# Indoor disinfection spraying robot

**Who needs it and why**
- Companies that clean warehouses, offices and waiting rooms want to disinfect them with their own small fleets instead of night crews.
- They run the robots themselves and pay for repairs. One technician with hand tools should be able to replace any wearing unit on site.

**What it must do**
- Drive itself at 0.8 m/s, and stop within 500 mm when the way is blocked.
- Carry 15 litres of water-based disinfectant (dilute hydrogen peroxide or hypochlorous acid).
- Turn at least 2 litres an hour into droplets under 10 microns, so that goods and desks stay dry.
- Release the fog about 1.4 m above the floor, yet travel and park no taller than 1.25 m.
- Run 3.5 hours on a charge, at an average draw of 250 W.
- Read people's temperature from 0.8 to 4 m away.

**Limits**
- Floor space: 520 by 520 mm.
- Dry mass: 55 kg, for two people to lift into a van.
- Hard, level floors, often damp, with joints and dips up to 5 mm.
- Staff fill it by hand from cans: mouth no higher than 800 mm. Overfilling must not harm the electrics.
- Emergency stop to ISO 13850, at least 600 mm above the floor.

**What it must fit**
- Existing 24 V charging docks: two flat contacts, 60 mm apart and 108 mm above the floor, 10 A.
- Drain hoses with a G1/2 thread.

**Volume and cost**
- 300 a year.
- Cost to build: 6,000 euros at most, with tooling to suit that volume.

**Design reasoning**

I start with the full robot. I budget 53 kg dry, ballast included, so with 15 litres it weighs 68 kg. The liquid, the battery and the drives have to lie low, because a 520 mm footprint under a 1.4 m outlet tips easily.

**Keeping the driven wheels loaded**

The robot should turn on the spot between shelves, so I put two driven wheels on the middle line, 360 mm apart, with four swivel casters round them. That makes six points on the floor. With rigid axles, a 5 mm dip would leave a driven wheel hanging. A three-point base avoids that, but its single caster leaves two corners without support. I keep the six points and spring the driven wheels.

Each wheel is a bought 24 V hub motor, 165 mm over the tyre, clamped in a milled aluminium arm. The spring (2.5 mm wire, 15 coils, about 3.1 N/mm) is squeezed 20 mm and gives 61 N. Its lever is 154 mm against the tyre's 97 mm, so 97 N reach the floor. With the weight of wheel and arm, that makes about 130 N. The rate at the wheel is 7.7 N/mm, so a 5 mm dip costs 38 N and leaves 92 N. The casters keep about 260 N with the tank empty (53 × 9.81 − 2 × 130).

Stopping decides the pivot's height. At 0.9 m/s² each tyre pulls 68 × 0.9 / 2 = 31 N, or 2.5 N m against the motor's rated 5. The pivot lies 97 mm ahead of the axle and 41 mm above the floor, so braking takes only 41/97 = 0.42 of that pull off the wheel's load. At axle height it would take 0.85. From 0.8 m/s the robot needs 356 mm, plus 80 mm for a delay of 0.1 s.

The battery, 190 mm square, sits between the wheels in an opening of the chassis. The plate that closes this opening from below is also the ballast: 15 mm of steel, 4.9 kg. In 3 mm aluminium it would carry the battery at 0.3 kg, but a push of 73 N at the top deck would tip the robot, instead of 80 N. The chassis is a 5 mm laser-cut steel plate. Two 4 mm steel decks stand above it on turned posts, one for the tank and one for the lift and electronics. Flat plates need no tools of their own, which suits 300 a year.

**Making fog low and letting it out high**

Pressure nozzles small enough for 10 microns want clean liquid and a high-pressure pump. Ultrasonic discs at 1.7 MHz give droplets of about 3 microns (0.34 × the cube root of 8πσ/ρf²). I choose a bought unit with six discs, rated at 2.4 litres an hour.

It could sit in the head, but then liquid, 150 W and a 146 mm long unit would ride on top of the mast. It could lie on the tank's floor, but there the liquid over the discs would fall by some 200 mm as the tank empties. So it lies in a vacuum-formed PVC basin under the tank's lid. A pump keeps the basin full, and a weir, its sill 34 mm above the discs, sets the level once a full tank has sunk by 7 mm.

An 80 mm fan pushes the fog up a fixed 63 mm PVC pipe, in which a 50 mm pipe slides with the mast. A lip seal closes the gap, with 45 mm of the inner pipe still below it at full height. Six outlets of about 18 mm together pass roughly as much as the inner pipe's 46 mm bore. Condensate runs back down.

A fixed mast would break the 1.25 m limit, so the head rises by 300 mm. A belt lift would need a brake. A 12 × 3 mm trapezoidal screw holds by itself. The mast and the seals' drag ask for 60 N, which is 60 × 3 / (2π × 0.36) = 80 N mm at the screw. The stepper has 500 N mm at standstill and less at speed, but even the lift's rated 150 N takes only 200. At 400 rpm the head rises at 20 mm/s. Two profile rails guide the carriage. The collar leaves the mast 0.8 mm of play all round and catches it when someone pushes the head.

The mast is a 150 × 88 mm aluminium extrusion with its screw ports drawn in. A year's need is about 138 m of profile, and each mast is only sawn, tapped and powder coated. The temperature camera looks forward from a pod under the outlets, with a foam strip above it against run-off.

**Keeping liquid away from current**

The tank is rotationally moulded HDPE, which makes a hollow body with scallops round the posts from a simple tool. What touches the liquid all day is mainly HDPE, PVC, PP, EPDM and 316 steel. Hypochlorous acid can pit that steel, so samples must be soaked in it before release. A mouth on top would be too high for cans, so a 45° hose brings the filler out through the rear flank, about 600 mm up. A standpipe sets the 15 litre level. Past it, liquid drops through a check valve into a pipe that passes both the tank deck and the chassis and ends 22 mm above the floor. The drip tray drains the same way. The drain valve sits in a printed trough, which spills a leak beyond the chassis' edge.

**Covers at 300 a year**

The lower shell is 458 mm wide and 417 mm high at the rear. An injection mould of that size would have to be paid off by 300 sets a year. Vacuum forming ABS to a 3 mm wall needs one plain tool and asks for a shape that narrows upward throughout, so the shell flares from a round waist to the square base. Small trims with curved backs are sintered nylon, without tools. The head and the screen case need screw bosses, and the air duct a flanged hollow with a turn in it, so I mould those.

The waist is a band of black infrared filter acrylic, through which the laser scanner sees ahead. Two more sensors look down through it and meet the floor about 620 mm ahead of the casters, which is more than the stopping distance.

**Wiring, assembly and repair**

The loom climbs between tank and shell through three edged slots in the decks. The camera's lead hangs in a loop beside the lift and follows the mast. The screen's lead has slack for the upper shell to rise.

Everything that goes on the chassis from below is fitted while it is bare. Then come the battery, the tank deck, the leak-tested tank, the lift deck and the lift built on the bench. The upper covers follow, and the head goes on last.

For repair, the rear hatch opens onto the fuses and the power board. With the screen and its shoes off, the upper shell slides 330 mm up the raised mast and frees the boards, scanner, lift and fan. The mist unit, then the pump and its valve, come out through a hand hole in the tank's lid. Wheels drop out downward once the skirt and the axle's cap are off.

**Against the brief**

- Speed: met. 93 rpm on a 165 mm tyre is 0.8 m/s.
- Stopping in 500 mm: 356 + 80 = 436 mm by calculation, with the wheel driver set to brake at 0.9 m/s². It needs a friction of 0.26 on flat floor, and 0.39 with both wheels in a 5 mm dip. At 1.1 m/s² each tyre would pull 68 × 1.1 / 2 = 37 N, which needs 0.33 and 0.49, and a damp floor may not give that. To be tested on damp floor.
- Joints and dips of 5 mm: not shown. The driven wheels keep 92 N each, but pulling the full robot's front casters over a sharp 5 mm edge from standstill takes about 0.75 × 228 = 171 N, a friction near 0.5. If damp floors don't give it, the casters must be larger.
- 15 litres: set by the standpipe; to be tested by filling.
- Fog: 2.4 litres an hour at the discs. What leaves the outlets, and the droplet size there, are to be tested.
- Height: met, 1,398 mm raised and 1,098 mm lowered.
- Run time: 24 × 40 / 250 = 3.8 hours with a new battery; to be tested with an aged one. At 80% of its capacity 3.1 hours miss the 3.5, so it must be larger, or replaced at 91%.
- Temperature reading: the bought camera covers 0.8 to 4 m; to be tested in fog, and on a standing person 0.8 m away with the head lowered, when the lens is only 1.02 m up. A face at 1.6 m is then 36° above its axis, so the camera's field must reach that far, or the pod must tilt it.
- Floor space: met as drawn, 464 × 470 mm over the front window and the rear switch. The wider base takes all of the 520 mm, so its covers are to be measured.
- Dry mass: 53 kg is a budget, 51.4 for the drawn pieces and 1.6 for the loom, paint and adhesives; to be weighed before the ballast is cut, since only 2 kg are left for errors.
- Filling height: met, about 600 mm. Overfilling: to be tested with the fastest pour; if the level climbs the 47 mm to the fan, the standpipe's 16 mm bore must grow.
- Emergency stop: its height is met, 755 mm. Releasing the knob restarts nothing, since a reset on the screen is needed; the circuit is to be tested to ISO 13850.
- Dock and drain: sizes met, contacts 60 mm apart at 108 mm, and a G1/2 valve. The contacts' heating at 10 A is to be tested.
- Repair on site: missed for the battery, the wheels and the casters. Hand tools suffice, but for these the robot must be drained, laid on its side and stripped of its skirt. Lowering 53 kg alone, ballast included, can crush a hand or foot, so a tilting cradle must carry the robot down; its frame and the force at its handle have to be worked out, and the model doesn't have it. To be tested with one technician.
- Cost: not costed; quotes for parts, tools and assembly have to be summed against the 6,000 euros. Vacuum-formed shells, laser-cut plates, sawn pipes, printed trims and bought drives serve it.

Some weak spots remain. A push of about 80 N at the top deck (53 × 9.81 × 0.134 / 0.87) tips the empty robot forward. At the head 63 N do it lowered, 1.1 m up, and only 50 N raised, 1.4 m up. A much lighter push already lifts two casters, because the springs carry part of the weight. The robot then leans about 4° (10 mm of wheel travel over 134) before it tips, which lowers all the pushes given here; by how much has to be worked out from the height of its centre of mass. Among people that is too little, so this need is missed. Before release the base must take the full 520 mm, with the wider plates' own 3 kg taken off the ballast, for 53 × 9.81 × 0.159 / 0.87 = 95 N. At the head the same sum gives 75 N lowered and still only 59 N raised, so the controller raises the head only when staff outside have released the shut, empty room over Wi-Fi. For a repair that needs the mast up, the technician has it raised in the same way, then goes in, ties the mast to a fixed rack just under the head and switches the robot off; the screw holds the head up. How the casters, chassis, covers, dock contacts and wiring move outward has to be worked out. The model below still lacks the wider base, and whether it and the ballast are enough has to be tested with the head lowered and raised. There is no friction brake: without power the motors' windings are shorted, and on a ramp the robot creeps, so it must not be parked on one. Backwards only the floor sensors watch for an edge, so it keeps to 0.1 m/s. And a full tank lasts 6 hours, longer than a charge.

design.py (build123d, millimetres) builds the pieces and their assembly, and ends with product, the parts list, where each made piece names the folder of its shop programs. Its other words: bodies: what moves as one, the first standing still; joins: how the copies of a body hold; joints: a tree, each at 0 in the pose drawn; stops: copies that meet at the end of a range; couples: gears, screws, belts and cables; rolls: how it runs on the floor; springs: their two ends; cables: drawn only; order: each copy with the way it comes from, and how far; show: about six seconds of the product at work; comes_out: pulls right out; along: threaded on before the wire is fixed; in_place: wound, tied or threaded where it sits; carries: the load of its use; yearly: how many are made in a year; spec: the ratings, loads, sizes and flows of such a product; drives: what moves each axis; tools: tool points with their payload; unit: two parts of one bought reducer or screw. Part 1 of 5:

FILE: design.py
"""Mist disinfection robot: a sprung two-wheel base, a 15 litre tank with an ultrasonic mist unit, and a lifting six-outlet head."""
import functools
from math import atan, cos, degrees, exp, hypot, radians, sin, sqrt, tan

from build123d import *


# ---- Base covers: rounded squares whose corner arcs share their centres
CORNER_CENTRE = 60
BASE_WALL = 3
SKIRT_Z, SKIRT_TOP, SKIRT_HALF, SKIRT_DRAFT, SKIRT_R = 26, 83, 232, 13, 9
BELT_Z, BELT_TOP, BELT_HALF, BELT_DRAFT, BELT_R = 84, 198, 232, 1, 6
BELT_OPENING = 192
RING_TOP, RING_H, RING_HALF, RING_T = 216, 16.6, 228.5, 8  # the lower shell's foot overhangs it, and sheds run-off
RING_SEAL_W, RING_SEAL_T = 6, 2
SONAR_Z, SONAR_PITCH, SONAR_D = 152.5, 17, 11
SONARS = [(-60, -57), (-60, -25), (-41, 0), (41, 0), (60, 25), (60, 57)]  # x on the straight, angle round the corner
WINDOW_Z, WINDOW_TOP, WINDOW_HALF, WINDOW_TOP_HALF = 42, 82.5, 103, 81
BAR_Z, BAR_W, BAR_H = 61, 142, 9
TOE_Z, TOE_EYES = 49.5, (-24, 0, 24)  # the toe sensor's eyes lie flush in the black window, under its bar
TOE_PLAY = 0.6  # the skirt's drilled holes locate the eyes, and the bezel clears them: ISO 273 medium
REAR_SONARS = [(60, 19), (-60, -19), (60, 55), (-60, -55), (0, 0)]  # the last is on the hatch
DOCK_Z, DOCK_EYES, EYE_D = 127, (-40, 0, 40), 7  # the beacon's receivers, just above the contacts
CLIFFS = [(-180, -126), (0, -204), (180, -126), (0, 204)]  # floor sensors: ahead of each wheel, at the nose and at the tail
CONTACT_X, CONTACT_Z, SWITCH_X, SWITCH_Z = 30, 108, 40, 150
CONTACT_L, CONTACT_NECK, CONTACT_FLATS, LUG_OFFSET = 22, 12, 10, 10
CONTACT_STACK = {"washer": 1.6, "back nut": 5.2, "lug": 1, "spring": 1.5, "nut": 7}  # from the neck's shoulder inward
HATCH_HALF, HATCH_TOP, HATCH_GAP, HATCH_R, HATCH_SCREW_Z = 84, 183, 0.6, 171, (100, 168)  # service hatch at the rear
PANEL_HOLE = 22.3  # IEC 60947-5-1 mounting hole
BOND, PLAY = 0.1, 0.2  # adhesive line; play of what sits in a hole

# ---- Body shells
SHELL_WALL = 3
WAIST_Z, WAIST_R, WAIST_DRAFT = 400, 190.5, 1.2
CROWN_Z, CROWN_R = 690, 2000  # above this height the barrel curves in
FLARE_HALF, FLARE_RUN, SQUARE_RUN = 229, 48, 72  # the flare and its squareness fade out over these heights
LOWER_EDGE = [(-200, 491), (-150, 504), (-100, 524), (-50, 548), (0, 574), (60, 602), (130, 625), (200, 634)]  # y, z
UPPER_EDGE = [(-200, 510), (-150, 520), (-100, 536), (-50, 557), (0, 581), (60, 609), (130, 632), (200, 641)]
BAND_WALL, BAND_LAP, BAND_TOP, BAND_PLAY, WAIST_SEAL_W, WAIST_SEAL_T = 2, 12, 654, 1.1, 3, 1.6
PEG_Z, PEG_ANGLES, DOWEL_D = 634, (0, 120, 240), 3
RIM_R = 5  # the upper shell's rounded edge, inside which the shoulder stands
RIM_OPENING, RIM_OPENING_V = 324, -17
TRIM_T = 2.4
BOSS_Z, BOSS_W, BOSS_H, BOSS_FACE = 482, 70, 26, -193
DEPTH_EYES, DEPTH_EYE_D = (-11, 11), 9
DEPTH_PLAY = 0.4  # round the eyes, in the printed boss; the adhesive fills it
DEPTH_DIP, DEPTH_DROP = 25, 3  # the depth camera looks down, and has the floor in view from 350 ahead
STAIR_ANGLES, STAIR_R, STAIR_Z, STAIR_DIP, STAIR_SENSOR = (-16, 16), 165, 521, 40, (35, 16, 13)  # two beams leave by the waist's slit, and meet the floor 620 ahead of the casters
LIGHT_Z, LIGHT_TOP, LIGHT_W = 307, 404, 15
LIGHT_HOLES = [319, 337, 355, 373, 391]
VENT_ANGLES, VENT_ROWS, VENT_D = [*range(-30, -17, 4), *range(-6, 31, 4)], range(484, 569, 12), 9  # rear grilles: the air duct's, and the speakers'
MEMBRANE_X, MEMBRANE_W, MEMBRANE_LAP, MEMBRANE_T = -37, 140, 12, 0.5
PANEL_W, PANEL_Z, PANEL_END, PANEL_T, PANEL_TAPE = 115, 612, 42, 1.5, 0.2
STOP_SEAT = PANEL_TAPE + PANEL_T + PLAY
STOP_Z, STATUS_Z, STATUS_W, STATUS_H = 755, 660, 18, 35
LUG_R, LUG_ANGLES = 171, (45, 135, 225, 315)

# ---- Shoulder, deck and screen lie on one slope
TOP_Z, SLOPE = 873, 16
TOP = Pos(0, 0, TOP_Z) * Rot(SLOPE, 0, 0)
SHOULDER_H, DECK_T, DECK_A, DECK_B, DECK_V = 39, 3, 134, 151, 4
SCREEN_W, SCREEN_L, SCREEN_R, SCREEN_V = 264, 192, 8, -67
MOULD_WALL, MOULD_DRAFT = 2.5, 2
COVE_R, ROOT_R, BOSS_ROOT_R, LIP_R = 1.5, 1, 0.6, 0.5  # inside corners of the mouldings: between walls; at walls of 2; at ribs and bosses; at lips and screw seats
STAND_W, STAND_L, STAND_H, STAND_V = 140, 106, 18, -72
BACK_H, SEAL_T, SEAL_GAP, BEZEL_T = 9, 4, 3.4, 3.5
GLASS_W, GLASS_L, GLASS_T, LCD_W, LCD_L = 230, 162, 1.1, 222, 140
BEZEL_W0 = STAND_H + BACK_H + SEAL_GAP
BEZEL_SCREWS = [(x, y) for x in (-100, 0, 100) for y in (-76, 76)]  # from below
TOP_BRACKET_X, STAND_SCREW_V = 55, (STAND_V + 31, STAND_V - 31)
SHOE_IN, SHOE_OUT, SHOE_L, SHOE_H, SIDE_SCREW_V, SIDE_SCREW_H = 47, 66.7, 78, 12, 15, 7  # the blocks that the screen is set on

# ---- Mast and head
MAST_Y, MAST_W, MAST_D, MAST_FACET, MAST_SET_BACK, MAST_R, MAST_WALL = 78, 150, 88, 84, 7, 9, 2.5
MAST_Z, HEAD_Z = 846, 1305
MAST_SEAM_R = 0.8  # a groove down each edge of the middle facet, and a seam down each side
MAST_PORTS = [(x, y) for x in (-67, 67) for y in (-30, 30)]
MAST_CABLE_X, MAST_CABLE_D, MAST_THREAD = 50, 16, 14
COLLAR_W, COLLAR_D, COLLAR_R, COLLAR_TOP, COLLAR_WALL = 160, 97, 12, 928, 2
BEAD_Z, BEAD_H, BEAD_T = 917, 3, 1  # round the collar
COLLAR_SCREWS = [(side * x, v) for side in (-1, 1) for x, v in ((70, 35.5), (66, 127.5))]  # on the slope
HEAD_R, BOWL_H = 107, 41
BOWL_PATH = [(0, 0), (82, 0, 20), (104, 10, 20), (HEAD_R, BOWL_H)]
CAP_PATH = [(HEAD_R, 0), (106.6, 15, 3), (98, 33, 14), (16, 52, 100), (0, 52)]
OUTLET_CIRCLE, OUTLET_Z, OUTLET_LEAN, OUTLET_D = 65, 41.7, 12, 18
CAP_SCREW_R, CAP_SCREW_ANGLES, CAP_BOSS_Z = 93, (90, 210, 330), 12
FUNNEL_TOP, FUNNEL_R, FUNNEL_SEAT = 26, 88, -8  # from the head's seam
POD_Z, POD_FACE, POD_D, FACE_D, FACE_H, FACE_T = 1321, -45, 102, 69, 60, 2
POD_RECESS_D, POD_RECESS = 73, 0.8
LENS_X, LENS_D, LAMP_D, LAMP_DROP, CAMERA_EAR = 16, 16, 8, 20, 39
POD_SCREWS = [(-22, 18), (22, 18)]
POD_SEAL_W, POD_SEAL_T, POD_SQUEEZE, WEEP_D, WEEP_BACK = 8, 5, 1.4, 4, 16  # the seal against the head, and the weep hole in the pod's underside

RING_SEAM, SCREEN_WAY_D, SCREEN_WAY_V, STAND_WINDOW = 0.6, 16, -86, (76, 76)
BAND_EDGE = [(-200, 489), (-150, 497)] + [(y, z - BAND_LAP) for y, z in LOWER_EDGE[2:]]  # clears the depth camera

# ---- Chassis and suspension
CHASSIS_Z, CHASSIS_T, CHASSIS_HALF = 69, 5, 212
CHASSIS_TOP = CHASSIS_Z + CHASSIS_T
TRACK, WHEEL_D, WHEEL_W, AXLE_D, AXLE_FLATS = 360, 165, 44, 16, 14
AXLE_Z, WHEEL_OPENING = WHEEL_D / 2, (56, 160)
CASTERS, CASTER_D, CASTER_TRAIL, CASTER_HOLES, CASTER_PLATE_T, CASTER_OPENING = [(x, y) for x in (-120, 120) for y in (-152, 152)], 50, 18, 19, 2.5, 97
SKIRT_SCREWS = [(i * x, j * y) for x, y in ((45, 204), (188, 105)) for i in (-1, 1) for j in (-1, 1)]
MOUNT_D, MOUNT_H, BUMP_R, BUMP_STOP, BUMP_H = 10, 15, 151, 11, 10.3  # the skirt is the bumper: it floats on rubber, trips a switch at about 30 N, and meets the chassis after 3 to 4.5
BUMP_HOLES = [(-5.15, -11.1), (5.15, 11.1)]  # miniature snap-action switch: M3 at 22.2 x 10.3
ARM_X, ARM_T, ARM_H, PIVOT_Y, PIVOT_Z, PIN_D, BUSH_D, SWING = 144, 20, 20, -97, 41, 10, 12, 6  # the pivot hangs low, so that driving and braking change the wheel's load little
ARM_TOP, TAIL_Y, TAIL_Z, ARM_LIE = 104, 58, 93, 24  # the arm is drawn along its bar, which slopes in the robot
CLAMP_HALF, CLAMP_DROP, CLAMP_GAP, CLAMP_SCREW_Y, CLAMP_THREAD = 22, 19, 0.6, 15, 14
CLEVIS_W, CLEVIS_L, CLEVIS_GAP, CLEVIS_SCREW_X, CLEVIS_THREAD = 46, 20, 22.4, 17, 14
SPRING_Y, SPRING_Z, SPRING_LEAN, DROOP_PAD_Y, SEAT_FLANGE, SEAT_H, SEAT_THREAD = 40, 111, 27, 53, 3, 30.7, 14  # the spring stands square to its lever
SEAT_PLAY = 0.3  # the spigots keep the spring clear of the turning wheel
PERCH_T, PERCH_W, PERCH_SCREW_Y = 4, 26, (36, 52)
SPRING_WIRE, SPRING_D, SPRING_COILS, SPRING_FREE, SPRING_FITTED = 2.5, 22, 15, 92, 72
BATTERY, SHEET_T, STRAP_Y, STRAP_W, STRAP_SCREW_X, STRAP_END = (190, 190, 106), 1.5, 55, 24, 109, 117
BATTERY_Z, BATTERY_PLATE_T, BATTERY_SCREW_Y, BATTERY_PAD_X = CHASSIS_Z, 15, 38, 76  # the plate is the ballast
DRIVER_Y, DRIVER_HOLES, DRIVER_WAY_X, LOOM_SLOT = -150, (70, 30), 85, (14, 44)
CONVERTER_AT, CONVERTER_W, CONVERTER_HOLES = (-28, -150), 74, [(0, -44), (0, 44)]
POST_D, POST_THREAD, LOWER_POST, UPPER_POST_R = 16, 15, (160, 128), 165

# ---- Tank and mist unit
TANK_DECK_T, TANK_DECK_HALF, TANK_DECK_TOP = 4, 208, BELT_TOP - BASE_WALL
TANK_DECK_Z = TANK_DECK_TOP - TANK_DECK_T
BELT_SCREWS = [(i * x, j * y) for x, y in ((60, 200), (200, 60)) for i in (-1, 1) for j in (-1, 1)]
UPPER_POSTS = [(UPPER_POST_R, 0), (0, UPPER_POST_R), (-UPPER_POST_R, 0), (0, -UPPER_POST_R)]
LOOM_ANGLES, LOOM_LOW_R, LOOM_R, LOOM_HIGH_R = (28, 152, 332), 197, 182, 168
TRAY_WALL, TRAY_H = 2, 20
TRAY_PATH = [(0, 0), (182, 0, 6), (183.5, TRAY_H)]
TANK_Z, TANK_R, TANK_WALL, TANK_SHOULDER, TANK_TOP = TANK_DECK_TOP + TRAY_WALL, 176, 4, 356, 435
SCALLOP_R, SCALLOP_PLAY, SLEEVE_WALL, SLEEVE_L, SLEEVE_Z = 30, 3.5, 5, 40, 300  # foam sleeves on the posts take up the moulding's scatter
OVERFLOW_ANGLE, OVERFLOW_R, OVERFLOW_D, OVERFLOW_Z, FILL_Z = 144, 145, 20, 170, 403
SCUPPER_D, SCUPPER_WAY_D, SCUPPER_Z, GUTTER_W, GUTTER_H = 32, 42, 22, 40, 4
NECK_W, NECK_L, NECK_R, NECK_Y, NECK_RIM = 276, 150, 66, 60, 20
LID_SCREWS = [(i * x, NECK_Y + j * y) for x, y in ((42, 62), (109.5, 46.5)) for i in (-1, 1) for j in (-1, 1)]
NUT_BAR_W, NUT_BAR_T, NUT_BAR_SCREW, NUT_BAR_SINK, SEAL_WASHER_T, LID_PAD_T = 13.5, 4, (72, 62), 6.8, 1.2, 12
GASKET_T, GASKET_GAP, BASIN_WALL, LID_T, SOCKET_DEPTH = 2, 1.7, 2, 10, 7
BASIN_TOP = TANK_TOP + GASKET_GAP + BASIN_WALL
LID_Z = BASIN_TOP + GASKET_GAP
LID_TOP = LID_Z + LID_T
BASIN_AT, BASIN_W, BASIN_L, BASIN_R, BASIN_DEPTH, BASIN_DRAFT = (16, 61), 184, 90, 34, 104, 3
BASIN_FLOOR = BASIN_TOP - BASIN_DEPTH
PUMP_PLATE, PUMP_PLATE_T, PUMP_PLATE_AT, PUMP_WAY, PUMP_STUD_X = (84, 68), 3, (-16, 61), (56, 42, 9), 35
BASIN_BOSS_D, BASIN_BOSS_L, BASIN_BOSS_HOLE, BASIN_BOSS_SPIGOT, BASIN_BOSS_LEAD = 12, 9, 8, 1.5, 0.4
ATOMIZER_AT, ATOMIZER_H, ATOMIZER_EAR, DISC_DEPTH, WEIR_D, WEIR_X = (10, 45), 26, 80, 32, 16, (-30, 0, 30)
ATOMIZER_Z = BASIN_FLOOR + PUMP_PLATE_T
WEIR_Z = ATOMIZER_Z + ATOMIZER_H + DISC_DEPTH + WEIR_D / 2
RISER, VALVE, PUMP_LEAD, BASIN_FLOAT, TANK_FLOAT, GLANDS, FAN = (-26, 69), (-2, 77), (-37, 76), (-48, 86), (-92, 88), [(-48, 38), (-50, 63)], (80, 60)
FAN_W, FAN_H, FAN_HOLES, FAN_PORT, BAFFLE_X = 80, 25, 35.75, 70, 38  # 80 mm fan: holes on a 71.5 square
DUCT_Z, DUCT_ROOF, DUCT_TOP, DUCT_X, DUCT_W, DUCT_RISE_Y, DUCT_WALL = LID_TOP + FAN_H, 510, 576, 76, 52, 128, 2
DUCT_FLANGE, DUCT_DRAFT, DUCT_R = 83, 1, ROOT_R + DUCT_WALL
DUCT_GAP, DUCT_SEAL_T, DUCT_SEAL_W, DUCT_SQUEEZE = 3, 4, 12, 1.5
HAND_HOLE, HAND_HOLE_AT, HAND_HOLE_R, ACCESS, ACCESS_T, ACCESS_HOLES = (88, 82), (-16, 63), 14, (110, 106), 6, (49, 47)
ACCESS_Z = LID_TOP + GASKET_GAP
ACCESS_TOP = ACCESS_Z + ACCESS_T
FILLER_ANGLE, FILLER_R, FILLER_D, FILLER_PORT, FILLER_LEAN, FILLER_KNEE = 151, 113, 40, 34, 45, 490
HOSE_Z, HOSE_WALL, HOSE_BEND, HOSE_LEG, HOSE_GRIP, CLIP_W = 452, 3.5, 36, 65, 22, 9
SADDLE_D, SADDLE_END, FILLER_WAY_D = 62, 140, 44  # its end is measured from the hose's knee
G_TWO, G_TWO_PITCH, MOUTH_D, MOUTH_H = 59.6, 2.309, 52, 18  # G2 to ISO 228
PUMP_Z, PUMP_H, RISER_D, RISER_TOP = TANK_Z + TANK_WALL + 6, 44, 12, 422
RISER_Z, RISER_WALL, RISER_PORT_D, RISER_PORT_Z, RISER_PLUG_L = PUMP_Z + PUMP_H - 10, 2, 6, (399, 409), 8
PUMP_AT = PUMP_PLATE_AT[0], RISER[1]
DRAIN_ANGLE, DRAIN_Z, G_HALF, G_PITCH = 33, 150, 20.96, 1.814  # G1/2 to ISO 228
DRAIN = Pos(-CORNER_CENTRE, CORNER_CENTRE) * Rot(0, 0, DRAIN_ANGLE) * Pos(0, 70)  # runs to a rear corner, and ends 6 inside the belt
DRAIN_AT = tuple(DRAIN.position)[:2]
DRAIN_HOLE, DRAIN_BORE, DRAIN_BEND, DRAIN_GRIP, DRAIN_SEAT, DRAIN_HEX, DRAIN_THREAD, DRAIN_WAY_D, SINK_D = 16, 13, 18, 18, 79, 27, 20, 34, 9
TROUGH_W, TROUGH_WALL, TROUGH_END, TROUGH_LIP, TROUGH_Z, TROUGH_FALL, TROUGH_EARS, BULKHEAD_T, DRIP_L = 40, 2, 87, 93, 128, 6, (25, 50), 3, 10
OUTER_TUBE_D, OUTER_TUBE_WALL, OUTER_TUBE_TOP, INNER_TUBE_D, INNER_TUBE_WALL, INNER_TUBE_Z = 63, 3, 920, 50, 2, 878
FITTING_D, FITTING_DEPTH, FITTING_FLOOR, FITTING_SPIGOT, CEMENT_PLAY = 70, 38, 3, 56, 0.3  # solvent sockets to ISO 727
OUTER_TUBE_Z = ACCESS_TOP + FITTING_FLOOR

# ---- Lift and electronics
LIFT_DECK_Z, LIFT_DECK_T, LIFT_DECK_R = 459, 4, 180
LIFT_DECK_TOP = LIFT_DECK_Z + LIFT_DECK_T
STROKE, LEAD, SCREW_Y, SCREW_WAY_D, TIE_THREAD = 300, 3, -44, 19, 10
BEARING_D, BEARING_W = 22, 7  # 608
SCREW_THREAD, SCREW_END, SCREW_END_D = 25.5, 37, 6  # below the shoulder: M8, then an end that the lock nut passes over
PLATE_Y, PLATE_T, PLATE_W, PLATE_TOP = -16, 8, 140, 850
RAIL_Y = PLATE_Y + PLATE_T
RAIL_X, RAIL_Z, RAIL_L, RAIL_PITCH, GUIDE_H = 35, 475, 370, 25, 13  # MGN12
RAIL_SCREWS = [(x, RAIL_Z + 10 + RAIL_PITCH * k) for x in (-RAIL_X, RAIL_X) for k in (0, 3, 6, 8, 11, 14)]
FOOT_W, FOOT_L, FOOT_H, FOOT_SCREWS, FOOT_TIE_X = PLATE_W, 52, 20, [(x, y) for x in (-44, 44) for y in (-26, -59)], 56
FOOT_TOP = LIFT_DECK_TOP + FOOT_H
RIB_T, RIB_D, RIB_TOP, RIB_SCREW_Z, RIB_FOOT_Y = 10, 30, 785, (510, 595, 680, 765), -38
RIB_X = (PLATE_W - RIB_T) / 2
DOWEL_L, DOWEL_X, DOWEL_DEPTH, RAIL_DOWEL_Z = 10, 29, 7, (500, 780)
DOWEL_SLOT_W, DOWEL_SLOT_L, DOWEL_SLOT_DEPTH = 3.04, 5, 6
MOTOR_HOLES, MOTOR_DROP = 15.5, 40  # NEMA 17: M3 on a 31 square
MOTOR_Z = LIFT_DECK_TOP - MOTOR_DROP
BUFFER_X, BUFFER_H, NUT_ARM_H, NUT_HOLES, NUT_TIE_X = 28, 15, 20, 14, 7
NUT_Z = FOOT_TOP + BUFFER_H + STROKE
GUIDE_Z = NUT_Z + NUT_ARM_H / 2
STEADY_Z, STEADY_H, STEADY_TIE_X = NUT_Z + NUT_ARM_H + BUFFER_H, 12, 20
CARRIAGE_Y, CARRIAGE_T, CARRIAGE_W, CARRIAGE_Z, SHELF_T, SHELF_SCREW_X = RAIL_Y + GUIDE_H, 22, 104, GUIDE_Z - 20, 8, (-35, -15, 15, 35)
SHELF_Z = MAST_Z - SHELF_T
LIMITS = [(-24, GUIDE_Z - STROKE + 11), (-24, GUIDE_Z - 11)]  # the nut arm passes 1 off their faces, and trips them 3 before the buffers
LEAD_CLIP, LEAD_X = (64, 740), 78
TOP_BRACKET_T, TOP_BRACKET_W, TOP_BRACKET_SCREWS = 5, 26, [(x, z) for x in (-TOP_BRACKET_X, TOP_BRACKET_X) for z in (802, 828)]
WALL_GAP, WALL_T, WALL_W, WALL_TOP = 60, 2, 220, 765
WALL_Y = PLATE_Y - WALL_GAP - WALL_T
WALL_TIES, WALL_FEET = [(x, z) for x in (-55, 55) for z in (545, 752)], [(-80, -90), (80, -90)]
SCANNER_Y, SCANNER_HOLES, SCANNER_RISE = -131, 21, 6  # its beam, at z 507.5, leaves by the waist's slit over 170 degrees
SPEAKERS, SPEAKER_HOLES = [(-50, 139), (14, 139)], 27
DECK_OPENING, DECK_OPENING_Y = (252, 112), 62
MOTOR_WAY = (-86, -44)
COMPUTER_AT, COMPUTER_HOLES, STEPPER_AT, STEPPER_HOLES = (-52, 685), (40, 50), (-52, 590), 40

# ---- Boards: size, mounting holes and sockets
BOARD_T, STANDOFF_L = 1.6, 12
POWER_SIZE, POWER_HOLES, POWER_AT = (184, 96), (82, 42), (12, 152)
POWER_PLUGS = {"battery": (-46, -30), "switch": (-27, 10), "stop": (62, 22), "brake": (78, 22), "wheels": (56, -36), "lift": (-83, 22), "mist": (-71, 22),
               "12V": (22, 41), "control": (52, 40), "dock": (-52, 40), "jack": (-32, 40), "relays": (87, -31)}
BATTERY_PLUG_X = POWER_AT[0] + POWER_PLUGS["battery"][0]
CONTROL_SIZE, CONTROL_HOLES, CONTROL_AT = (96, 90), (43, 40), (56, 690)
CONTROL_PLUGS = {"power": (38, 24), "sonar": (38, 4), "wheels": (38, -11), "ring": (38, -25), "computer": (-38, 26), "lift": (-38, 9), "status": (-38, -8), "bar": (-38, -25),
                 "top": (-14, 38), "bottom": (14, 38), "mist": (0, -38), "stairs": (-22, -38), "bumper": (24, -38)}
MIST_SIZE, MIST_HOLES, MIST_AT = (96, 70), (43, 30), (56, 595)
MIST_PLUGS = {"24V": (36, 12), "atomizer": (36, -12), "pump": (11, -28), "valve": (-4, -28), "fan": (-22, -28), "control": (0, 28), "basin": (-39, 10), "tank": (-39, -10)}
BRAKE_SIZE, BRAKE_HOLES, BRAKE_AT = (56, 92), (23, 41), (42, -151)
BRAKE_PLUGS = {"supply": (0, 39), "left": (10, -27), "right": (-10, -27)}

PITCH = {3: 0.5, 4: 0.7, 5: 0.8, 6: 1, 8: 1.25}
CLEAR = {3: 3.4, 4: 4.5, 5: 5.5, 6: 6.6}
UP, DOWN, FRONT, BACK, RIGHT, LEFT = Rot(0, 0, 0), Rot(180, 0, 0), Rot(90, 0, 0), Rot(-90, 0, 0), Rot(0, 90, 0), Rot(0, -90, 0)
CUT, KEEP = Mode.SUBTRACT, Mode.INTERSECT
STANDING = (Align.CENTER, Align.CENTER, Align.MIN)


# ---------------------------------------------------------------- features
def four(x, y, cx=0, cy=0):
    return [(cx + i * x, cy + j * y) for i in (-1, 1) for j in (-1, 1)]


def both(x, y):
    return [(-x, y), (x, y)]


def polar(r, angle):
    return r * cos(radians(angle)), r * sin(radians(angle))


def level(points, z, way=UP):
    return [Pos(x, y, z) * way for x, y in points]


def upright(points, y, way=FRONT):
    return [Pos(x, y, z) * way for x, z in points]


def rod(d, z0, z1, places=((0, 0),), mode=Mode.ADD):
    with Locations(*places), Locations((0, 0, z0)):
        Cylinder(d / 2, z1 - z0, align=STANDING, mode=mode)


def bore(d, z0, z1, places=((0, 0),)):
    rod(d, z0, z1, places, CUT)


def taper(d0, d1, z0, z1, places=((0, 0),), mode=Mode.ADD):
    with Locations(*places), Locations((0, 0, z0)):
        Cone(d0 / 2, d1 / 2, z1 - z0, align=STANDING, mode=mode)


def tapped(d, depth, places):
    """Blind threads, with the tap drill three pitches deeper."""
    bore(d, -depth, 0, places)
    bore(d - PITCH[d], -depth - 3 * PITCH[d], 0, places)


def block(w, l, z0, z1, at=(0, 0), r=0, draft=0, mode=Mode.ADD):
    """A prism from z0 to z1 with corner radius r, which narrows toward z1 by the draft."""
    with BuildSketch(Plane((*at, z0), x_dir=(1, 0, 0), z_dir=(0, 0, z1 - z0))) as outline:
        RectangleRounded(w, l, r) if r else Rectangle(w, l)
    extrude(outline.sketch, abs(z1 - z0), taper=draft, mode=mode)


def hexagon(flats, z0, z1, mode=Mode.ADD):
    with BuildSketch(Plane.XY.offset(z0)) as outline:
        RegularPolygon(flats / 2, 6, major_radius=False)
    extrude(outline.sketch, z1 - z0, mode=mode)


def doweled(z):
    """In the face that lies on the backplate: one dowel's hole places the block, and the other's slot only keeps it from turning."""
    hole, slot = upright(both(DOWEL_X, z), PLATE_Y, BACK)
    bore(DOWEL_D, -DOWEL_DEPTH, 0, [hole])
    with BuildSketch(slot) as outline:
        SlotOverall(DOWEL_SLOT_L, DOWEL_SLOT_W)
    extrude(outline.sketch, -DOWEL_SLOT_DEPTH, mode=CUT)


def rounded(points):
    """A polygon; a third number is the radius of that corner."""
    with BuildSketch() as outline:
        Polygon(*[p[:2] for p in points], align=None)
        for x, y, r in (p for p in points if len(p) == 3):
            fillet(outline.vertices().sort_by_distance((x, y, 0))[0], r)
    return outline.sketch


def beside(path, gap):
    """The same path, a gap further to its left."""
    ways = [(Vector(b[:2]) - Vector(a[:2])).normalized() for a, b in zip(path, path[1:])]
    moved = []
    for p, a, b in zip(path, ways[:1] + ways, ways + ways[-1:]):
        mitre = (a + b) * (gap / (1 + a.dot(b)))
        moved.append((p[0] - mitre.Y, p[1] + mitre.X, *(r - gap if a.cross(b).Z > 0 else r + gap for r in p[2:])))
    return moved


def turned(profile, mode=Mode.ADD):
    revolve(Plane.XZ * rounded(profile), Axis.Z, mode=mode)


def folded(path, t, width, corner=4):
    """Bent strip: path is its underside in y and z, with the radii of that side."""
    with BuildPart() as strip:
        extrude(Plane.YZ * rounded(path + beside(path, t)[::-1]), width / 2, both=True)
        middle = beside(path, t / 2)
        fillet([min(strip.edges(), key=lambda e: (e.center() - Vector(x, *end)).length) for x in (-width / 2, width / 2) for end in (middle[0], middle[-1])], corner)
    return strip.part


def square(half, z0, z1, draft=0, mode=Mode.ADD):
    block(2 * half, 2 * half, z0, z1, r=half - CORNER_CENTRE, draft=draft, mode=mode)


def hoop(points):
    return Face(Wire([Edge.make_spline([Vector(p) for p in points], periodic=True, parameters=list(range(len(points) + 1)))]))


# ---------------------------------------------------------------- the skin: each body lies `out` outside the finished surface
@functools.cache
def skirt_body(out=0, past=0):
    with BuildPart() as body:
        square(SKIRT_HALF + out / cos(radians(SKIRT_DRAFT)) + past * tan(radians(SKIRT_DRAFT)), SKIRT_TOP + past, SKIRT_Z - out, SKIRT_DRAFT)
        fillet(body.faces().sort_by(Axis.Z)[0].edges(), SKIRT_R + out)
    return body.part


def belt_body(out=0, past=0):
    with BuildPart() as body:
        square(BELT_HALF + out + past * tan(radians(BELT_DRAFT)), BELT_Z - past, BELT_TOP + out, BELT_DRAFT)
        fillet(body.faces().sort_by(Axis.Z)[-1].edges(), BELT_R + out)
    return body.part


def barrel_r(z):
    return WAIST_R - (z - WAIST_Z) * tan(radians(WAIST_DRAFT)) - max(z - CROWN_Z, 0) ** 2 / (2 * CROWN_R)


@functools.cache
def barrel_body(out=0, z0=460, z1=900):
    with BuildPart() as body:
        loft([hoop([(*polar(barrel_r(z) + out, angle), z) for angle in range(90, 450, 15)]) for z in (z0 + (z1 - z0) * k / 8 for k in range(9))])
    return body.part


def flare_r(angle, z):
    """The lower shell's radius: the base's rounded square fades into the round waist."""
    a, rise = radians(abs((angle + 45) % 90 - 45)), z - RING_TOP
    along, across = CORNER_CENTRE * (cos(a) + sin(a)), CORNER_CENTRE * (cos(a) - sin(a))
    foot = FLARE_HALF / cos(a) if FLARE_HALF * tan(a) < CORNER_CENTRE else along + sqrt((FLARE_HALF - CORNER_CENTRE) ** 2 - across ** 2)
    flare = (FLARE_HALF - barrel_r(RING_TOP)) * exp(-rise / FLARE_RUN) + (foot - FLARE_HALF) * exp(-rise / SQUARE_RUN)
    return barrel_r(z) + flare * exp(-(rise / (WAIST_Z - RING_TOP)) ** 4)


@functools.cache
def flare_body(out=0, z0=RING_TOP - 4, z1=644):
    def point(angle, z):
        return (*polar(flare_r(angle, z) + out * hypot(1, flare_r(angle, z + 0.5) - flare_r(angle, z - 0.5)), angle), z)

    with BuildPart() as body:
        loft([hoop([point(angle, z0 + (z1 - z0) * (k / 13) ** 1.5) for angle in range(90, 450, 9)]) for k in range(14)])
    return body.part


@functools.cache
def shoulder_body(out=0, below=0, above=0, ledge=RIM_R):
    """On the slope: a cone from the barrel's rim up to the deck's ellipse."""
    rise, feet, heads = SHOULDER_H - DECK_T, [], []
    for angle in range(90, 450, 15):
        (c, s), foot = polar(1, angle), WAIST_R
        for _ in range(6):
            p = (TOP * Pos(foot * c, DECK_V + foot * s, -SHOULDER_H)).position
            foot += barrel_r(p.Z) - ledge - hypot(p.X, p.Y)
        lean = (foot - 1 / hypot(c / DECK_A, s / DECK_B)) / rise
        for ring, h in ((feet, -below), (heads, rise + above)):
            r = foot - lean * h + out * hypot(1, lean)
            ring.append((r * c, DECK_V + r * s, h - SHOULDER_H))
    with BuildPart() as body:
        loft([hoop(feet), hoop(heads)], ruled=True)
    return body.part


@functools.cache
def chest_body(out):
    with BuildPart() as body:
        add(barrel_body(out))
        add(TOP * shoulder_body(out, 260, 12, RIM_R / 4), mode=KEEP)
    return body.part


def upper_body(inset=0):
    """The barrel, ending on the slope in a rounded rim."""
    def ring(depth, drop):
        points = []
        for angle in range(90, 450, 15):
            z = TOP_Z
            for _ in range(6):
                x, y = polar(barrel_r(z) - depth, angle)
                z = TOP_Z + y * tan(radians(SLOPE)) - (SHOULDER_H + drop) / cos(radians(SLOPE))
            points.append((x, y, z))
        return hoop(points)

    with BuildPart() as body:
        loft([ring(inset, RIM_R + drop) for drop in range(400, -1, -40)])
        loft([ring(*(RIM_R - reach for reach in polar(RIM_R - inset, angle))) for angle in range(0, 91, 30)])
    return body.part


def under(edge):
    """All that lies under a waist line."""
    with BuildPart() as body:
        with BuildSketch(Plane.YZ):
            with BuildLine():
                Spline(*edge)
                Polyline(edge[-1], (300, edge[-1][1]), (300, RING_TOP), (-300, RING_TOP), (-300, edge[0][1]), edge[0])
            make_face()
        extrude(amount=300, both=True)
    return body.part


def overlay(outline, body, inner, outer):
    """A patch on the front of a body, with this outline in x and z."""
    with BuildPart() as patch:
        extrude(Plane.XZ.offset(100) * outline, 160)
        add(body(outer), mode=KEEP)
        add(body(inner), mode=CUT)
    return patch.part


def head_body(out=0):
    with BuildPart() as body:
        turned(beside(BOWL_PATH + [(p[0], p[1] + BOWL_H, *p[2:]) for p in CAP_PATH[1:]], -out))
    return body.part


def mast_outline(out=0):
    x, y, f = MAST_W / 2, MAST_D / 2, MAST_FACET / 2
    side = beside([(0, -y), (f, -y, 6), (x, MAST_SET_BACK - y, MAST_R), (x, y - MAST_SET_BACK, MAST_R), (f, y, 6), (0, y)], -out)[1:-1]
    return rounded(side + [(-px, -py, r) for px, py, r in side])


def on_belt(x, angle, z):
    """A place on the belt's outside, z pointing out."""
    reach = BELT_HALF - CORNER_CENTRE - (z - BELT_Z) * tan(radians(BELT_DRAFT))
    return Pos(x, -CORNER_CENTRE, z) * Rot(0, 0, angle) * Pos(0, -reach, 0) * Rot(90 - BELT_DRAFT, 0, 0)


def on_chest(z):
    return Pos(0, -barrel_r(z), z) * Rot(90 - degrees(atan(barrel_r(z - 0.5) - barrel_r(z + 0.5))), 0, 0)


SONAR_AT = [on_belt(x, angle, SONAR_Z) for x, angle in SONARS] + [Rot(0, 0, 180) * on_belt(x, angle, SONAR_Z) for x, angle in REAR_SONARS]
SONAR_EYES = [(0, -SONAR_PITCH / 2), (0, SONAR_PITCH / 2)]
CONTACT_AT = [Rot(0, 0, 180) * on_belt(x, 0, CONTACT_Z) for x in (CONTACT_X, -CONTACT_X)]
SWITCH_AT, JACK_AT = [Rot(0, 0, 180) * on_belt(x, 0, SWITCH_Z) for x in (SWITCH_X, -SWITCH_X)]
DOCK_AT, CLIFF_AT = Rot(0, 0, 180) * on_belt(0, 0, DOCK_Z), level(CLIFFS, SKIRT_Z, DOWN)
PEG_AT = [Rot(0, 0, angle) * on_chest(PEG_Z) for angle in PEG_ANGLES]
FILLER, OVERFLOW = polar(FILLER_R, FILLER_ANGLE), polar(OVERFLOW_R, OVERFLOW_ANGLE)
KNEE = Rot(0, 0, FILLER_ANGLE) * Pos(FILLER_R, 0, FILLER_KNEE)
SPOUT = KNEE * Rot(0, FILLER_LEAN, 0)
MOUTH = SPOUT * Pos(0, 0, SADDLE_END + MOUTH_H)
FILLER_WAY = SPOUT * Pos(0, 0, (barrel_r(FILLER_KNEE) - SHELL_WALL - FILLER_R) / sin(radians(FILLER_LEAN)))
HATCH = Rot(0, 0, 180) * on_belt(0, 0, (BELT_Z + HATCH_TOP) / 2) * DOWN * Rot(0, 0, 90)
HATCH_SCREWS = [Rot(0, 0, 180) * on_belt(side * CORNER_CENTRE, side * 5, z) * Rot(0, 0, 90 - 90 * side) for side in (-1, 1) for z in HATCH_SCREW_Z]
STOP_AT, STATUS_AT = on_chest(STOP_Z), on_chest(STATUS_Z)
DEPTH_AT = Pos(0, BOSS_FACE, BOSS_Z - DEPTH_DROP) * Rot(90 + DEPTH_DIP, 0, 0)
STAIR = Pos(0, -STAIR_R, STAIR_Z) * Rot(90 + STAIR_DIP, 0, 0)
STAIR_AT = [Rot(0, 0, angle) * STAIR for angle in STAIR_ANGLES]
TOE_AT = Pos(0, (SKIRT_TOP - TOE_Z) * tan(radians(SKIRT_DRAFT)) - SKIRT_HALF, TOE_Z) * Rot(90 + SKIRT_DRAFT, 0, 0)
BUMP_AT = [Rot(0, 0, turn) * Pos(CORNER_CENTRE, CORNER_CENTRE) * Rot(0, 0, 45) * Pos(BUMP_R, 0) for turn in (90, 180, 270, 0)]
SCREEN = TOP * Pos(0, SCREEN_V, 0)
HEAD, SEAM, POD = Pos(0, MAST_Y, HEAD_Z), Pos(0, MAST_Y, HEAD_Z + BOWL_H), Pos(0, POD_FACE, POD_Z) * FRONT
OUTLETS = [Rot(0, 0, angle) * Pos(OUTLET_CIRCLE, 0, OUTLET_Z) for angle in range(30, 390, 60)]
CAP_SCREWS = [polar(CAP_SCREW_R, angle) for angle in CAP_SCREW_ANGLES]
POD_BOSSES = [(x, y - MAST_Y) for x, y in POD_SCREWS]
STAND_SCREWS = [(x, v) for x in (-TOP_BRACKET_X, TOP_BRACKET_X) for v in STAND_SCREW_V]
SHOES = [Pos(0, STAND_V - SCREEN_V) * Rot(0, 0, turn) for turn in (0, 180)]
SHOE_HOLES = [(TOP_BRACKET_X, v - STAND_V) for v in STAND_SCREW_V]
SHOE_THREADS = [Pos(SHOE_OUT, v, SIDE_SCREW_H) * RIGHT for v in (-SIDE_SCREW_V, SIDE_SCREW_V)]
SIDE_SCREWS = [shoe * p * Pos(0, 0, 2.95) for shoe in SHOES for p in SHOE_THREADS]

# Holes drilled through the shells' walls: diameter, places
TOE_EYES_AT = [TOE_AT * Pos(x, 0) for x in TOE_EYES]
SKIRT_HOLES = [(EYE_D + PLAY, CLIFF_AT + TOE_EYES_AT)]
BELT_HOLES = [(SONAR_D + PLAY, [p * Pos(*eye) for p in SONAR_AT[:-1] for eye in SONAR_EYES]), (DRAIN_WAY_D, [Rot(0, 0, 180) * on_belt(CORNER_CENTRE, DRAIN_ANGLE, DRAIN_Z)])]
HATCH_HOLES = [(d, [HATCH.inverse() * p for p in places]) for d, places in (
    (PANEL_HOLE, [SWITCH_AT, JACK_AT]), (EYE_D + PLAY, [DOCK_AT * Pos(x, 0) for x in DOCK_EYES]),
    (SONAR_D + PLAY, [SONAR_AT[-1] * Pos(*eye) for eye in SONAR_EYES]), (CLEAR[5], HATCH_SCREWS))]
LOWER_HOLES = [(DEPTH_EYE_D + 3, upright([(x, BOSS_Z) for x in DEPTH_EYES], -barrel_r(BOSS_Z))),
               (VENT_D, [Pos(0, -flare_r(270, z), z) * FRONT for z in LIGHT_HOLES] + [Rot(0, 0, 180 + angle) * on_chest(z) for angle in VENT_ANGLES for z in VENT_ROWS])]
UPPER_HOLES = [(d, [TOP.inverse() * p for p in places]) for d, places in ((PANEL_HOLE, [STOP_AT]), (5 + BOND, [STATUS_AT]), (DOWEL_D, PEG_AT))]
BAND_HOLES = [(DOWEL_D + 0.1, [p * Pos(0, 0, -SHELL_WALL - BAND_PLAY) for p in PEG_AT])]


def pierce(holes):
    for d, places in holes:
        bore(d, -6, 3, places)


# ---------------------------------------------------------------- covers
def make_skirt():
    with BuildPart() as skirt:
        add(skirt_body())
        add(skirt_body(-BASE_WALL, 1), mode=CUT)
        floor = (SKIRT_Z - 1, SKIRT_Z + SKIRT_R)
        bore(CASTER_OPENING, *floor, CASTERS)
        for side in (-1, 1):
            block(*WHEEL_OPENING, *floor, (side * TRACK / 2, 0), 8, mode=CUT)
        bore(SCUPPER_WAY_D, *floor, [OVERFLOW])
        bore(CLEAR[4], *floor, SKIRT_SCREWS)
        pierce(SKIRT_HOLES)
    return skirt.part


def bar_outline(play=0):
    with BuildSketch() as outline:
        with Locations((0, BAR_Z)):
            SlotOverall(BAR_W + 2 * play, BAR_H + 2 * play)
    return outline.sketch


def make_window_bezel():
    with BuildSketch() as outline:
        add(rounded([(-WINDOW_HALF, WINDOW_Z, 7), (WINDOW_HALF, WINDOW_Z, 7), (WINDOW_TOP_HALF, WINDOW_TOP, 4), (-WINDOW_TOP_HALF, WINDOW_TOP, 4)]))
        add(bar_outline(PLAY), mode=CUT)
    with BuildPart() as bezel:
        add(overlay(outline.sketch, lambda out: skirt_body(out, 1), BOND, BOND + TRIM_T))
        pierce([(EYE_D + TOE_PLAY, TOE_EYES_AT)])
    return bezel.part


def make_window_bar():
    return overlay(bar_outline(), lambda out: skirt_body(out, 1), BOND, BOND + TRIM_T + 0.5)


def make_sensor_belt():
    with BuildPart() as belt:
        add(belt_body())
        add(belt_body(-BASE_WALL, 1), mode=CUT)
        square(BELT_OPENING, BELT_TOP - 5, BELT_TOP + 1, mode=CUT)
        bore(CLEAR[4], BELT_TOP - 5, BELT_TOP, BELT_SCREWS)
        block(2 * (HATCH_HALF + HATCH_GAP), 30, BELT_Z, HATCH_TOP + HATCH_GAP, (0, BELT_HALF), mode=CUT)
        pierce(BELT_HOLES)
    return belt.part


HATCH_BEND = 7.4
HATCH_KNEE = CORNER_CENTRE + HATCH_R * tan(radians(HATCH_BEND / 2))
HATCH_RISE = (HATCH_HALF - HATCH_KNEE) * tan(radians(HATCH_BEND))
HATCH_PATH = [(-HATCH_HALF, HATCH_RISE), (-HATCH_KNEE, 0, HATCH_R), (HATCH_KNEE, 0, HATCH_R), (HATCH_HALF, HATCH_RISE)]


def neck_outline(play=0):
    with BuildSketch() as outline:
        Circle((CONTACT_NECK + play) / 2)
        Rectangle(CONTACT_FLATS + play, 2 * CONTACT_NECK, mode=KEEP)
    return outline.sketch


def make_service_hatch():
    """Flush in the belt's rear; behind it lie the fuses, the battery's plug and the power board"""
    with BuildPart() as hatch:
        add(folded(HATCH_PATH, BASE_WALL, HATCH_TOP - BELT_Z, 1.5))
        pierce(HATCH_HOLES)
        for place in CONTACT_AT:
            extrude(HATCH.inverse() * place * neck_outline(PLAY), 2 * BASE_WALL, both=True, mode=CUT)
    return hatch.part


def make_hatch_cleat():
    """Bonded inside the belt; its free end takes a screw of the hatch"""
    with BuildPart() as cleat:
        block(36, 20, -14, 0, (10, 0), 3)
        rod(2 * (HATCH_R - BASE_WALL - BOND), -11, 11, [Pos(0, 0, -HATCH_R) * FRONT], KEEP)
        bore(5, -14, 0)
    return cleat.part


def make_light_ring():
    with BuildPart() as ring:
        square(RING_HALF, 0, RING_H)
        square(RING_HALF - RING_T, 0, RING_H, mode=CUT)
        block(RING_SEAM, 30, 0, RING_H, (0, RING_HALF), mode=CUT)
    return ring.part


def make_ring_seal():
    """Stuck on the light ring, whose seam is filled with sealant; the lower shell's foot squeezes it by 30%"""
    with BuildPart() as seal:
        square(RING_HALF - PLAY, 0, RING_SEAL_T)
        square(RING_HALF - PLAY - RING_SEAL_W, 0, RING_SEAL_T, mode=CUT)
    return seal.part


def make_lower_shell():
    with BuildPart() as shell:
        add(flare_body())
        add(flare_body(-SHELL_WALL, RING_TOP - 6, 646), mode=CUT)
        add(under(LOWER_EDGE), mode=KEEP)
        pierce(LOWER_HOLES)
        bore(FILLER_WAY_D, -FILLER_WAY_D, FILLER_WAY_D, [FILLER_WAY])
    return shell.part


def make_shell_lug():
    """Bonded inside the lower shell at a height gauged from its foot, and screwed down to the lift deck"""
    foot, top = (barrel_r(LIFT_DECK_TOP + z) - SHELL_WALL - BOND for z in (0, 20))
    with BuildPart() as lug:
        turned([(LUG_R - 7, 0), (foot, 0), (top, 20), (top - 3, 20), (foot - 3, 4, 3), (LUG_R - 7, 4)])
        block(60, 28, 0, 20, (LUG_R, 0), mode=KEEP)
        bore(CLEAR[4], 0, 4, [(LUG_R, 0)])
    return lug.part


def make_upper_trim():
    """The tie's knot: the boss of the depth camera, and the stem down to the light bar."""
    with BuildPart() as trim:
        extrude(Plane.XZ.offset(100) * rounded([(-LIGHT_W / 2, LIGHT_TOP), (LIGHT_W / 2, LIGHT_TOP), (11.5, BOSS_Z), (-11.5, BOSS_Z)]), 160)
        add(flare_body(BOND + TRIM_T), mode=KEEP)
        with BuildSketch(Plane.XZ.offset(100)):
            with Locations((0, BOSS_Z)):
                SlotOverall(BOSS_W, BOSS_H)
        extrude(amount=-BOSS_FACE - 100)
        fillet(trim.faces().filter_by(Plane.XZ).sort_by(Axis.Y)[0].edges(), 1)
        add(flare_body(BOND), mode=CUT)
        bore(DEPTH_EYE_D + DEPTH_PLAY, -12, 4, [DEPTH_AT * Pos(x, 0) for x in DEPTH_EYES])
    return trim.part


def light_outline(width, short):
    return rounded([(-width / 2, LIGHT_Z + short), (width / 2, LIGHT_Z + short), (width / 2, LIGHT_TOP - short), (-width / 2, LIGHT_TOP - short)])


def make_light_bar():
    return overlay(light_outline(LIGHT_W, PLAY), flare_body, BOND, BOND + TRIM_T)


def make_lower_trim():
    neck, foot, z = LIGHT_W / 2, 25, RING_TOP + 0.5
    with BuildSketch() as outline:
        with BuildLine():
            for side in (-1, 1):
                Spline((side * neck, LIGHT_Z), (side * 8, 280), (side * 9.5, 255), (side * 15, 233), (side * foot, z))
            Line((-neck, LIGHT_Z), (neck, LIGHT_Z))
            Line((-foot, z), (foot, z))
        make_face()
    return overlay(outline.sketch, flare_body, BOND, BOND + TRIM_T)


def sleeve(inset, t, z0, mode=Mode.ADD):
    turned([(barrel_r(z) - SHELL_WALL - inset - depth, z) for depth, z in ((0, z0), (0, BAND_TOP), (t, BAND_TOP), (t, z0))], mode)

def make_waist_band():
    """Three pegs set its height in the upper shell, and tape holds it there; it slips into the lower shell."""
    with BuildPart() as band:
        sleeve(BAND_PLAY, BAND_WALL, 460)
        add(under(BAND_EDGE), mode=CUT)
        pierce(BAND_HOLES)
    return band.part


def make_waist_seal():
    """Stuck round the band, level with the lower shell's edge, which squeezes it by a third, so that run-off stays outside"""
    with BuildPart() as seal:
        sleeve(BAND_PLAY - WAIST_SEAL_T, WAIST_SEAL_T, 460)
        add(under(LOWER_EDGE), mode=KEEP)
        add(under([(y, z - WAIST_SEAL_W) for y, z in LOWER_EDGE]), mode=CUT)
    return seal.part


def make_band_tape():
    """Its outer liner is drawn out once the band is pegged."""
    with BuildPart() as tape:
        sleeve(0, BAND_PLAY, BAND_TOP - 12)
    return tape.part


def make_stair_holder():
    """Bonded inside the waist band, it holds a stair sensor above the scanner's beam"""
    _, height, depth = STAIR_SENSOR
    front, back = (tuple((STAIR * Pos(0, height / 2 + BOND, -z)).position)[1:] for z in (0, depth))
    with BuildPart() as holder:
        extrude(Plane.YZ * rounded([back, front, (-WAIST_R, front[1]), (-WAIST_R, front[1] + 30)]), 12, both=True)
        sleeve(BAND_PLAY + BAND_WALL + BOND, 40, 460, KEEP)
    return holder.part


def make_vent_membrane():
    """Stuck behind the speakers' grille: sound and air pass, fog and run-off don't"""
    with BuildPart() as membrane:
        sleeve(BOND, MEMBRANE_T, 460)
        block(MEMBRANE_W, WAIST_R, VENT_ROWS[0] - MEMBRANE_LAP, VENT_ROWS[-1] + MEMBRANE_LAP, (MEMBRANE_X, WAIST_R), mode=KEEP)
    return membrane.part


def make_upper_shell():
    """Drawn on the slope, like the shoulder that is bonded to its flange."""
    here = TOP.inverse()
    with BuildPart() as shell:
        add(here * upper_body())
        add(here * upper_body(SHELL_WALL), mode=CUT)
        add(here * under(UPPER_EDGE), mode=CUT)
        bore(RIM_OPENING, -SHOULDER_H - SHELL_WALL - 1, 0, [(0, RIM_OPENING_V)])
        pierce(UPPER_HOLES)
    return shell.part


def make_shoulder():
    with BuildPart() as shoulder:
        add(shoulder_body(0, -BOND, -BOND))
        add(shoulder_body(-SHELL_WALL, 1, 1), mode=CUT)
    return shoulder.part


def panel_outline():
    half = PANEL_W / 2
    middle, corner = ((TOP * Pos(x, DECK_V - DECK_B * sqrt(1 - (x / DECK_A) ** 2), -DECK_T)).position.Z for x in (0, half))
    with BuildSketch() as outline:
        with BuildLine():
            Polyline((-half, corner), (-half, PANEL_Z + PANEL_END), (half, PANEL_Z + PANEL_END), (half, corner))
            ThreePointArc((half, corner), (0, middle), (-half, corner))
        make_face()
        with Locations((0, PANEL_Z + PANEL_END)):
            Ellipse(half, PANEL_END)
        with Locations((0, STATUS_Z)):
            RectangleRounded(STATUS_W + 0.6, STATUS_H + 0.6, 2.3, mode=CUT)
        with Locations((0, STOP_Z)):
            Circle(PANEL_HOLE / 2 + 0.35, mode=CUT)
    return outline.sketch


def make_front_panel():
    return overlay(panel_outline(), chest_body, PANEL_TAPE, PANEL_TAPE + PANEL_T)


def make_status_window():
    with BuildPart() as window:
        block(STATUS_W, STATUS_H, 0, 2, r=2)
    return window.part


def make_deck():
    stretch, sink = 1 / cos(radians(SLOPE)), DECK_T / 2 * tan(radians(SLOPE))
    with BuildPart() as deck:
        with BuildSketch():
            with Locations((0, DECK_V)):
                Ellipse(DECK_A, DECK_B)
            x, y, f = MAST_W / 2 + 1.5, (MAST_D / 2 + 1.5) * stretch, MAST_FACET / 2
            side = [(f, -y), (x, MAST_SET_BACK - y, MAST_R), (x, y - MAST_SET_BACK, MAST_R), (f, y)]
            with Locations((0, MAST_Y * stretch - sink)):
                add(rounded(side + [(-p[0], -p[1], *p[2:]) for p in side]), mode=CUT)
        extrude(amount=DECK_T)
        bore(8, 0, DECK_T, STAND_SCREWS)  # wide, so that the collar centres on the mast before the shoes clamp the deck
        bore(3.2, 0, DECK_T, COLLAR_SCREWS)
        bore(SCREEN_WAY_D + PLAY, 0, DECK_T, [(0, SCREEN_WAY_V)])
    return deck.part


def make_collar():
    with BuildPart() as collar:
        block(COLLAR_W, COLLAR_D, TOP_Z, COLLAR_TOP, (0, MAST_Y), COLLAR_R)
        chamfer(collar.faces().sort_by(Axis.Z)[-1].edges(), 1.5)
        with BuildPart() as bead:
            block(COLLAR_W + 2 * BEAD_T, COLLAR_D + 2 * BEAD_T, BEAD_Z, BEAD_Z + BEAD_H, (0, MAST_Y), COLLAR_R + BEAD_T)
            fillet(bead.edges().filter_by(Plane.XY), 0.8 * BEAD_T)
        block(COLLAR_W - 2 * COLLAR_WALL, COLLAR_D - 2 * COLLAR_WALL, TOP_Z, COLLAR_TOP - 3, (0, MAST_Y), COLLAR_R - COLLAR_WALL, mode=CUT)
        rod(8, 0, 10, [TOP * Pos(*p) for p in COLLAR_SCREWS])
        block(COLLAR_W, COLLAR_D, TOP_Z, COLLAR_TOP, (0, MAST_Y), COLLAR_R, mode=KEEP)
        extrude(Pos(0, MAST_Y, TOP_Z) * mast_outline(0.8), COLLAR_TOP - TOP_Z, mode=CUT)
        split(bisect_by=Plane(TOP), keep=Keep.TOP)
        bore(2.3, 0, 8.5, [TOP * Pos(*p) for p in COLLAR_SCREWS])
    return collar.part


def make_wiper():
    """Felt under the collar's lip"""
    with BuildPart() as wiper:
        block(COLLAR_W - 2 * COLLAR_WALL - 0.4, COLLAR_D - 2 * COLLAR_WALL - 0.4, 0, 3, r=COLLAR_R - COLLAR_WALL)
        extrude(mast_outline(0.1), 3, mode=CUT)
    return wiper.part


def screen_back_body(inset=0):
    with BuildPart() as body:
        block(SCREEN_W - 2 * inset, SCREEN_L - 2 * inset, STAND_H + BACK_H, STAND_H + inset, r=SCREEN_R - inset, draft=MOULD_DRAFT)
        fillet(body.faces().sort_by(Axis.Z)[0].edges(), 4 - inset)
        block(STAND_W - 2 * inset, STAND_L - 2 * inset, STAND_H + MOULD_WALL, inset, (0, STAND_V - SCREEN_V), 14 - inset, MOULD_DRAFT)
        fillet(body.faces().filter_by(Axis.Z).sort_by(Axis.Z)[1].inner_wires()[0].edges(), COVE_R + inset)
        fillet(body.faces().sort_by(Axis.Z)[0].edges(), 4 - inset)
    return body.part


def screen_back_moulding():
    with BuildPart() as back:
        add(screen_back_body())
        add(screen_back_body(MOULD_WALL), mode=CUT)
        bore(3.2, STAND_H, STAND_H + MOULD_WALL, BEZEL_SCREWS)
        for at in both((SHOE_IN + SHOE_OUT) / 2 - 0.3, STAND_V - SCREEN_V):
            block(SHOE_OUT - SHOE_IN + 1, SHOE_L + 1, -1, SHOE_H, at, 3, mode=CUT)
        block(*STAND_WINDOW, 0, MOULD_WALL, (0, STAND_V - SCREEN_V), 12, mode=CUT)  # the plug and its coil of lead stay on the deck as the screen is lifted
    return back.part


def make_screen_back():
    with BuildPart() as back:
        add(screen_back_moulding())
        bore(CLEAR[4], -4, 1, SIDE_SCREWS)
    return back.part


def make_screen_shoe():
    """Clamps the deck to a top bracket; the screen is screwed to it from the side"""
    with BuildPart() as shoe:
        block(SHOE_OUT - SHOE_IN, SHOE_L, 0, SHOE_H, ((SHOE_IN + SHOE_OUT) / 2, 0), 3)
        bore(CLEAR[4], 0, SHOE_H, SHOE_HOLES)
        tapped(4, TIE_THREAD, SHOE_THREADS)
    return shoe.part


def make_screen_seal():
    with BuildPart() as seal:
        block(SCREEN_W, SCREEN_L, 0, SEAL_T, r=SCREEN_R)
        block(SCREEN_W - 10, SCREEN_L - 10, 0, SEAL_T, r=SCREEN_R - 5, mode=CUT)
    return seal.part


def bezel_body():
    with BuildPart() as body:
        block(SCREEN_W, SCREEN_L, 0, BEZEL_T, r=SCREEN_R, draft=MOULD_DRAFT)
        fillet(body.faces().sort_by(Axis.Z)[-1].edges(), 2)
        block(GLASS_W + 0.8, GLASS_L + 0.8, BEZEL_T, BEZEL_T - GLASS_T, r=2.4, draft=MOULD_DRAFT, mode=CUT)
        block(LCD_W + 1.2, LCD_L + 1.2, BEZEL_T, 0, r=1, draft=MOULD_DRAFT, mode=CUT)
    return body.part


def make_screen_bezel():
    """It comes off the back with its glass on."""
    foot = STAND_H + MOULD_WALL - BEZEL_W0
    with BuildPart() as bezel:
        add(bezel_body())
        taper(6, 6.4, foot, 0, BEZEL_SCREWS)
        bore(2.3, foot, foot + 8, BEZEL_SCREWS)
    return bezel.part


def mast_section():
    with BuildSketch() as section:
        add(mast_outline())
        add(mast_outline(-MAST_WALL), mode=CUT)
        with Locations(*[(x * 1.03, y * 1.07) for x, y in MAST_PORTS]):
            RectangleRounded(14, 14, 5)
        add(mast_outline(), mode=KEEP)
        with Locations(*MAST_PORTS):
            Circle((5 - PITCH[5]) / 2, mode=CUT)
        with Locations(*four(MAST_FACET / 2, MAST_D / 2), *both(MAST_W / 2, 0)):
            Circle(MAST_SEAM_R, mode=CUT)
    return section.sketch


def make_mast():
    with BuildPart() as mast:
        extrude(mast_section(), HEAD_Z - MAST_Z)
        bore(5, -MAST_THREAD, 0, level(MAST_PORTS, HEAD_Z - MAST_Z) + level(MAST_PORTS, 0, DOWN))
    return mast.part


def bowl_wells(grow=0, mode=CUT):
    """The wells up which the cap's screws go"""
    with BuildPart() as wells:
        taper(9.6 + 2 * grow, 8 + 2 * grow, 0, BOWL_H + CAP_BOSS_Z - MOULD_WALL + grow * 1.25, CAP_SCREWS)
        fillet(wells.edges().group_by(Axis.Z)[-1], LIP_R + grow / 2)
    add(wells.part, mode=mode)


def roots(bowl, places):
    """The edges where the bosses at these places rise from the bowl's floor."""
    flanks = [face for face in bowl.faces().filter_by(GeomType.CONE) if any(hypot(*tuple(face.bounding_box().center() - Vector(p))[:2]) < 1 for p in places)]
    return [edge for face in flanks for edge in face.edges() if edge.bounding_box().max.Z < face.bounding_box().center().Z]
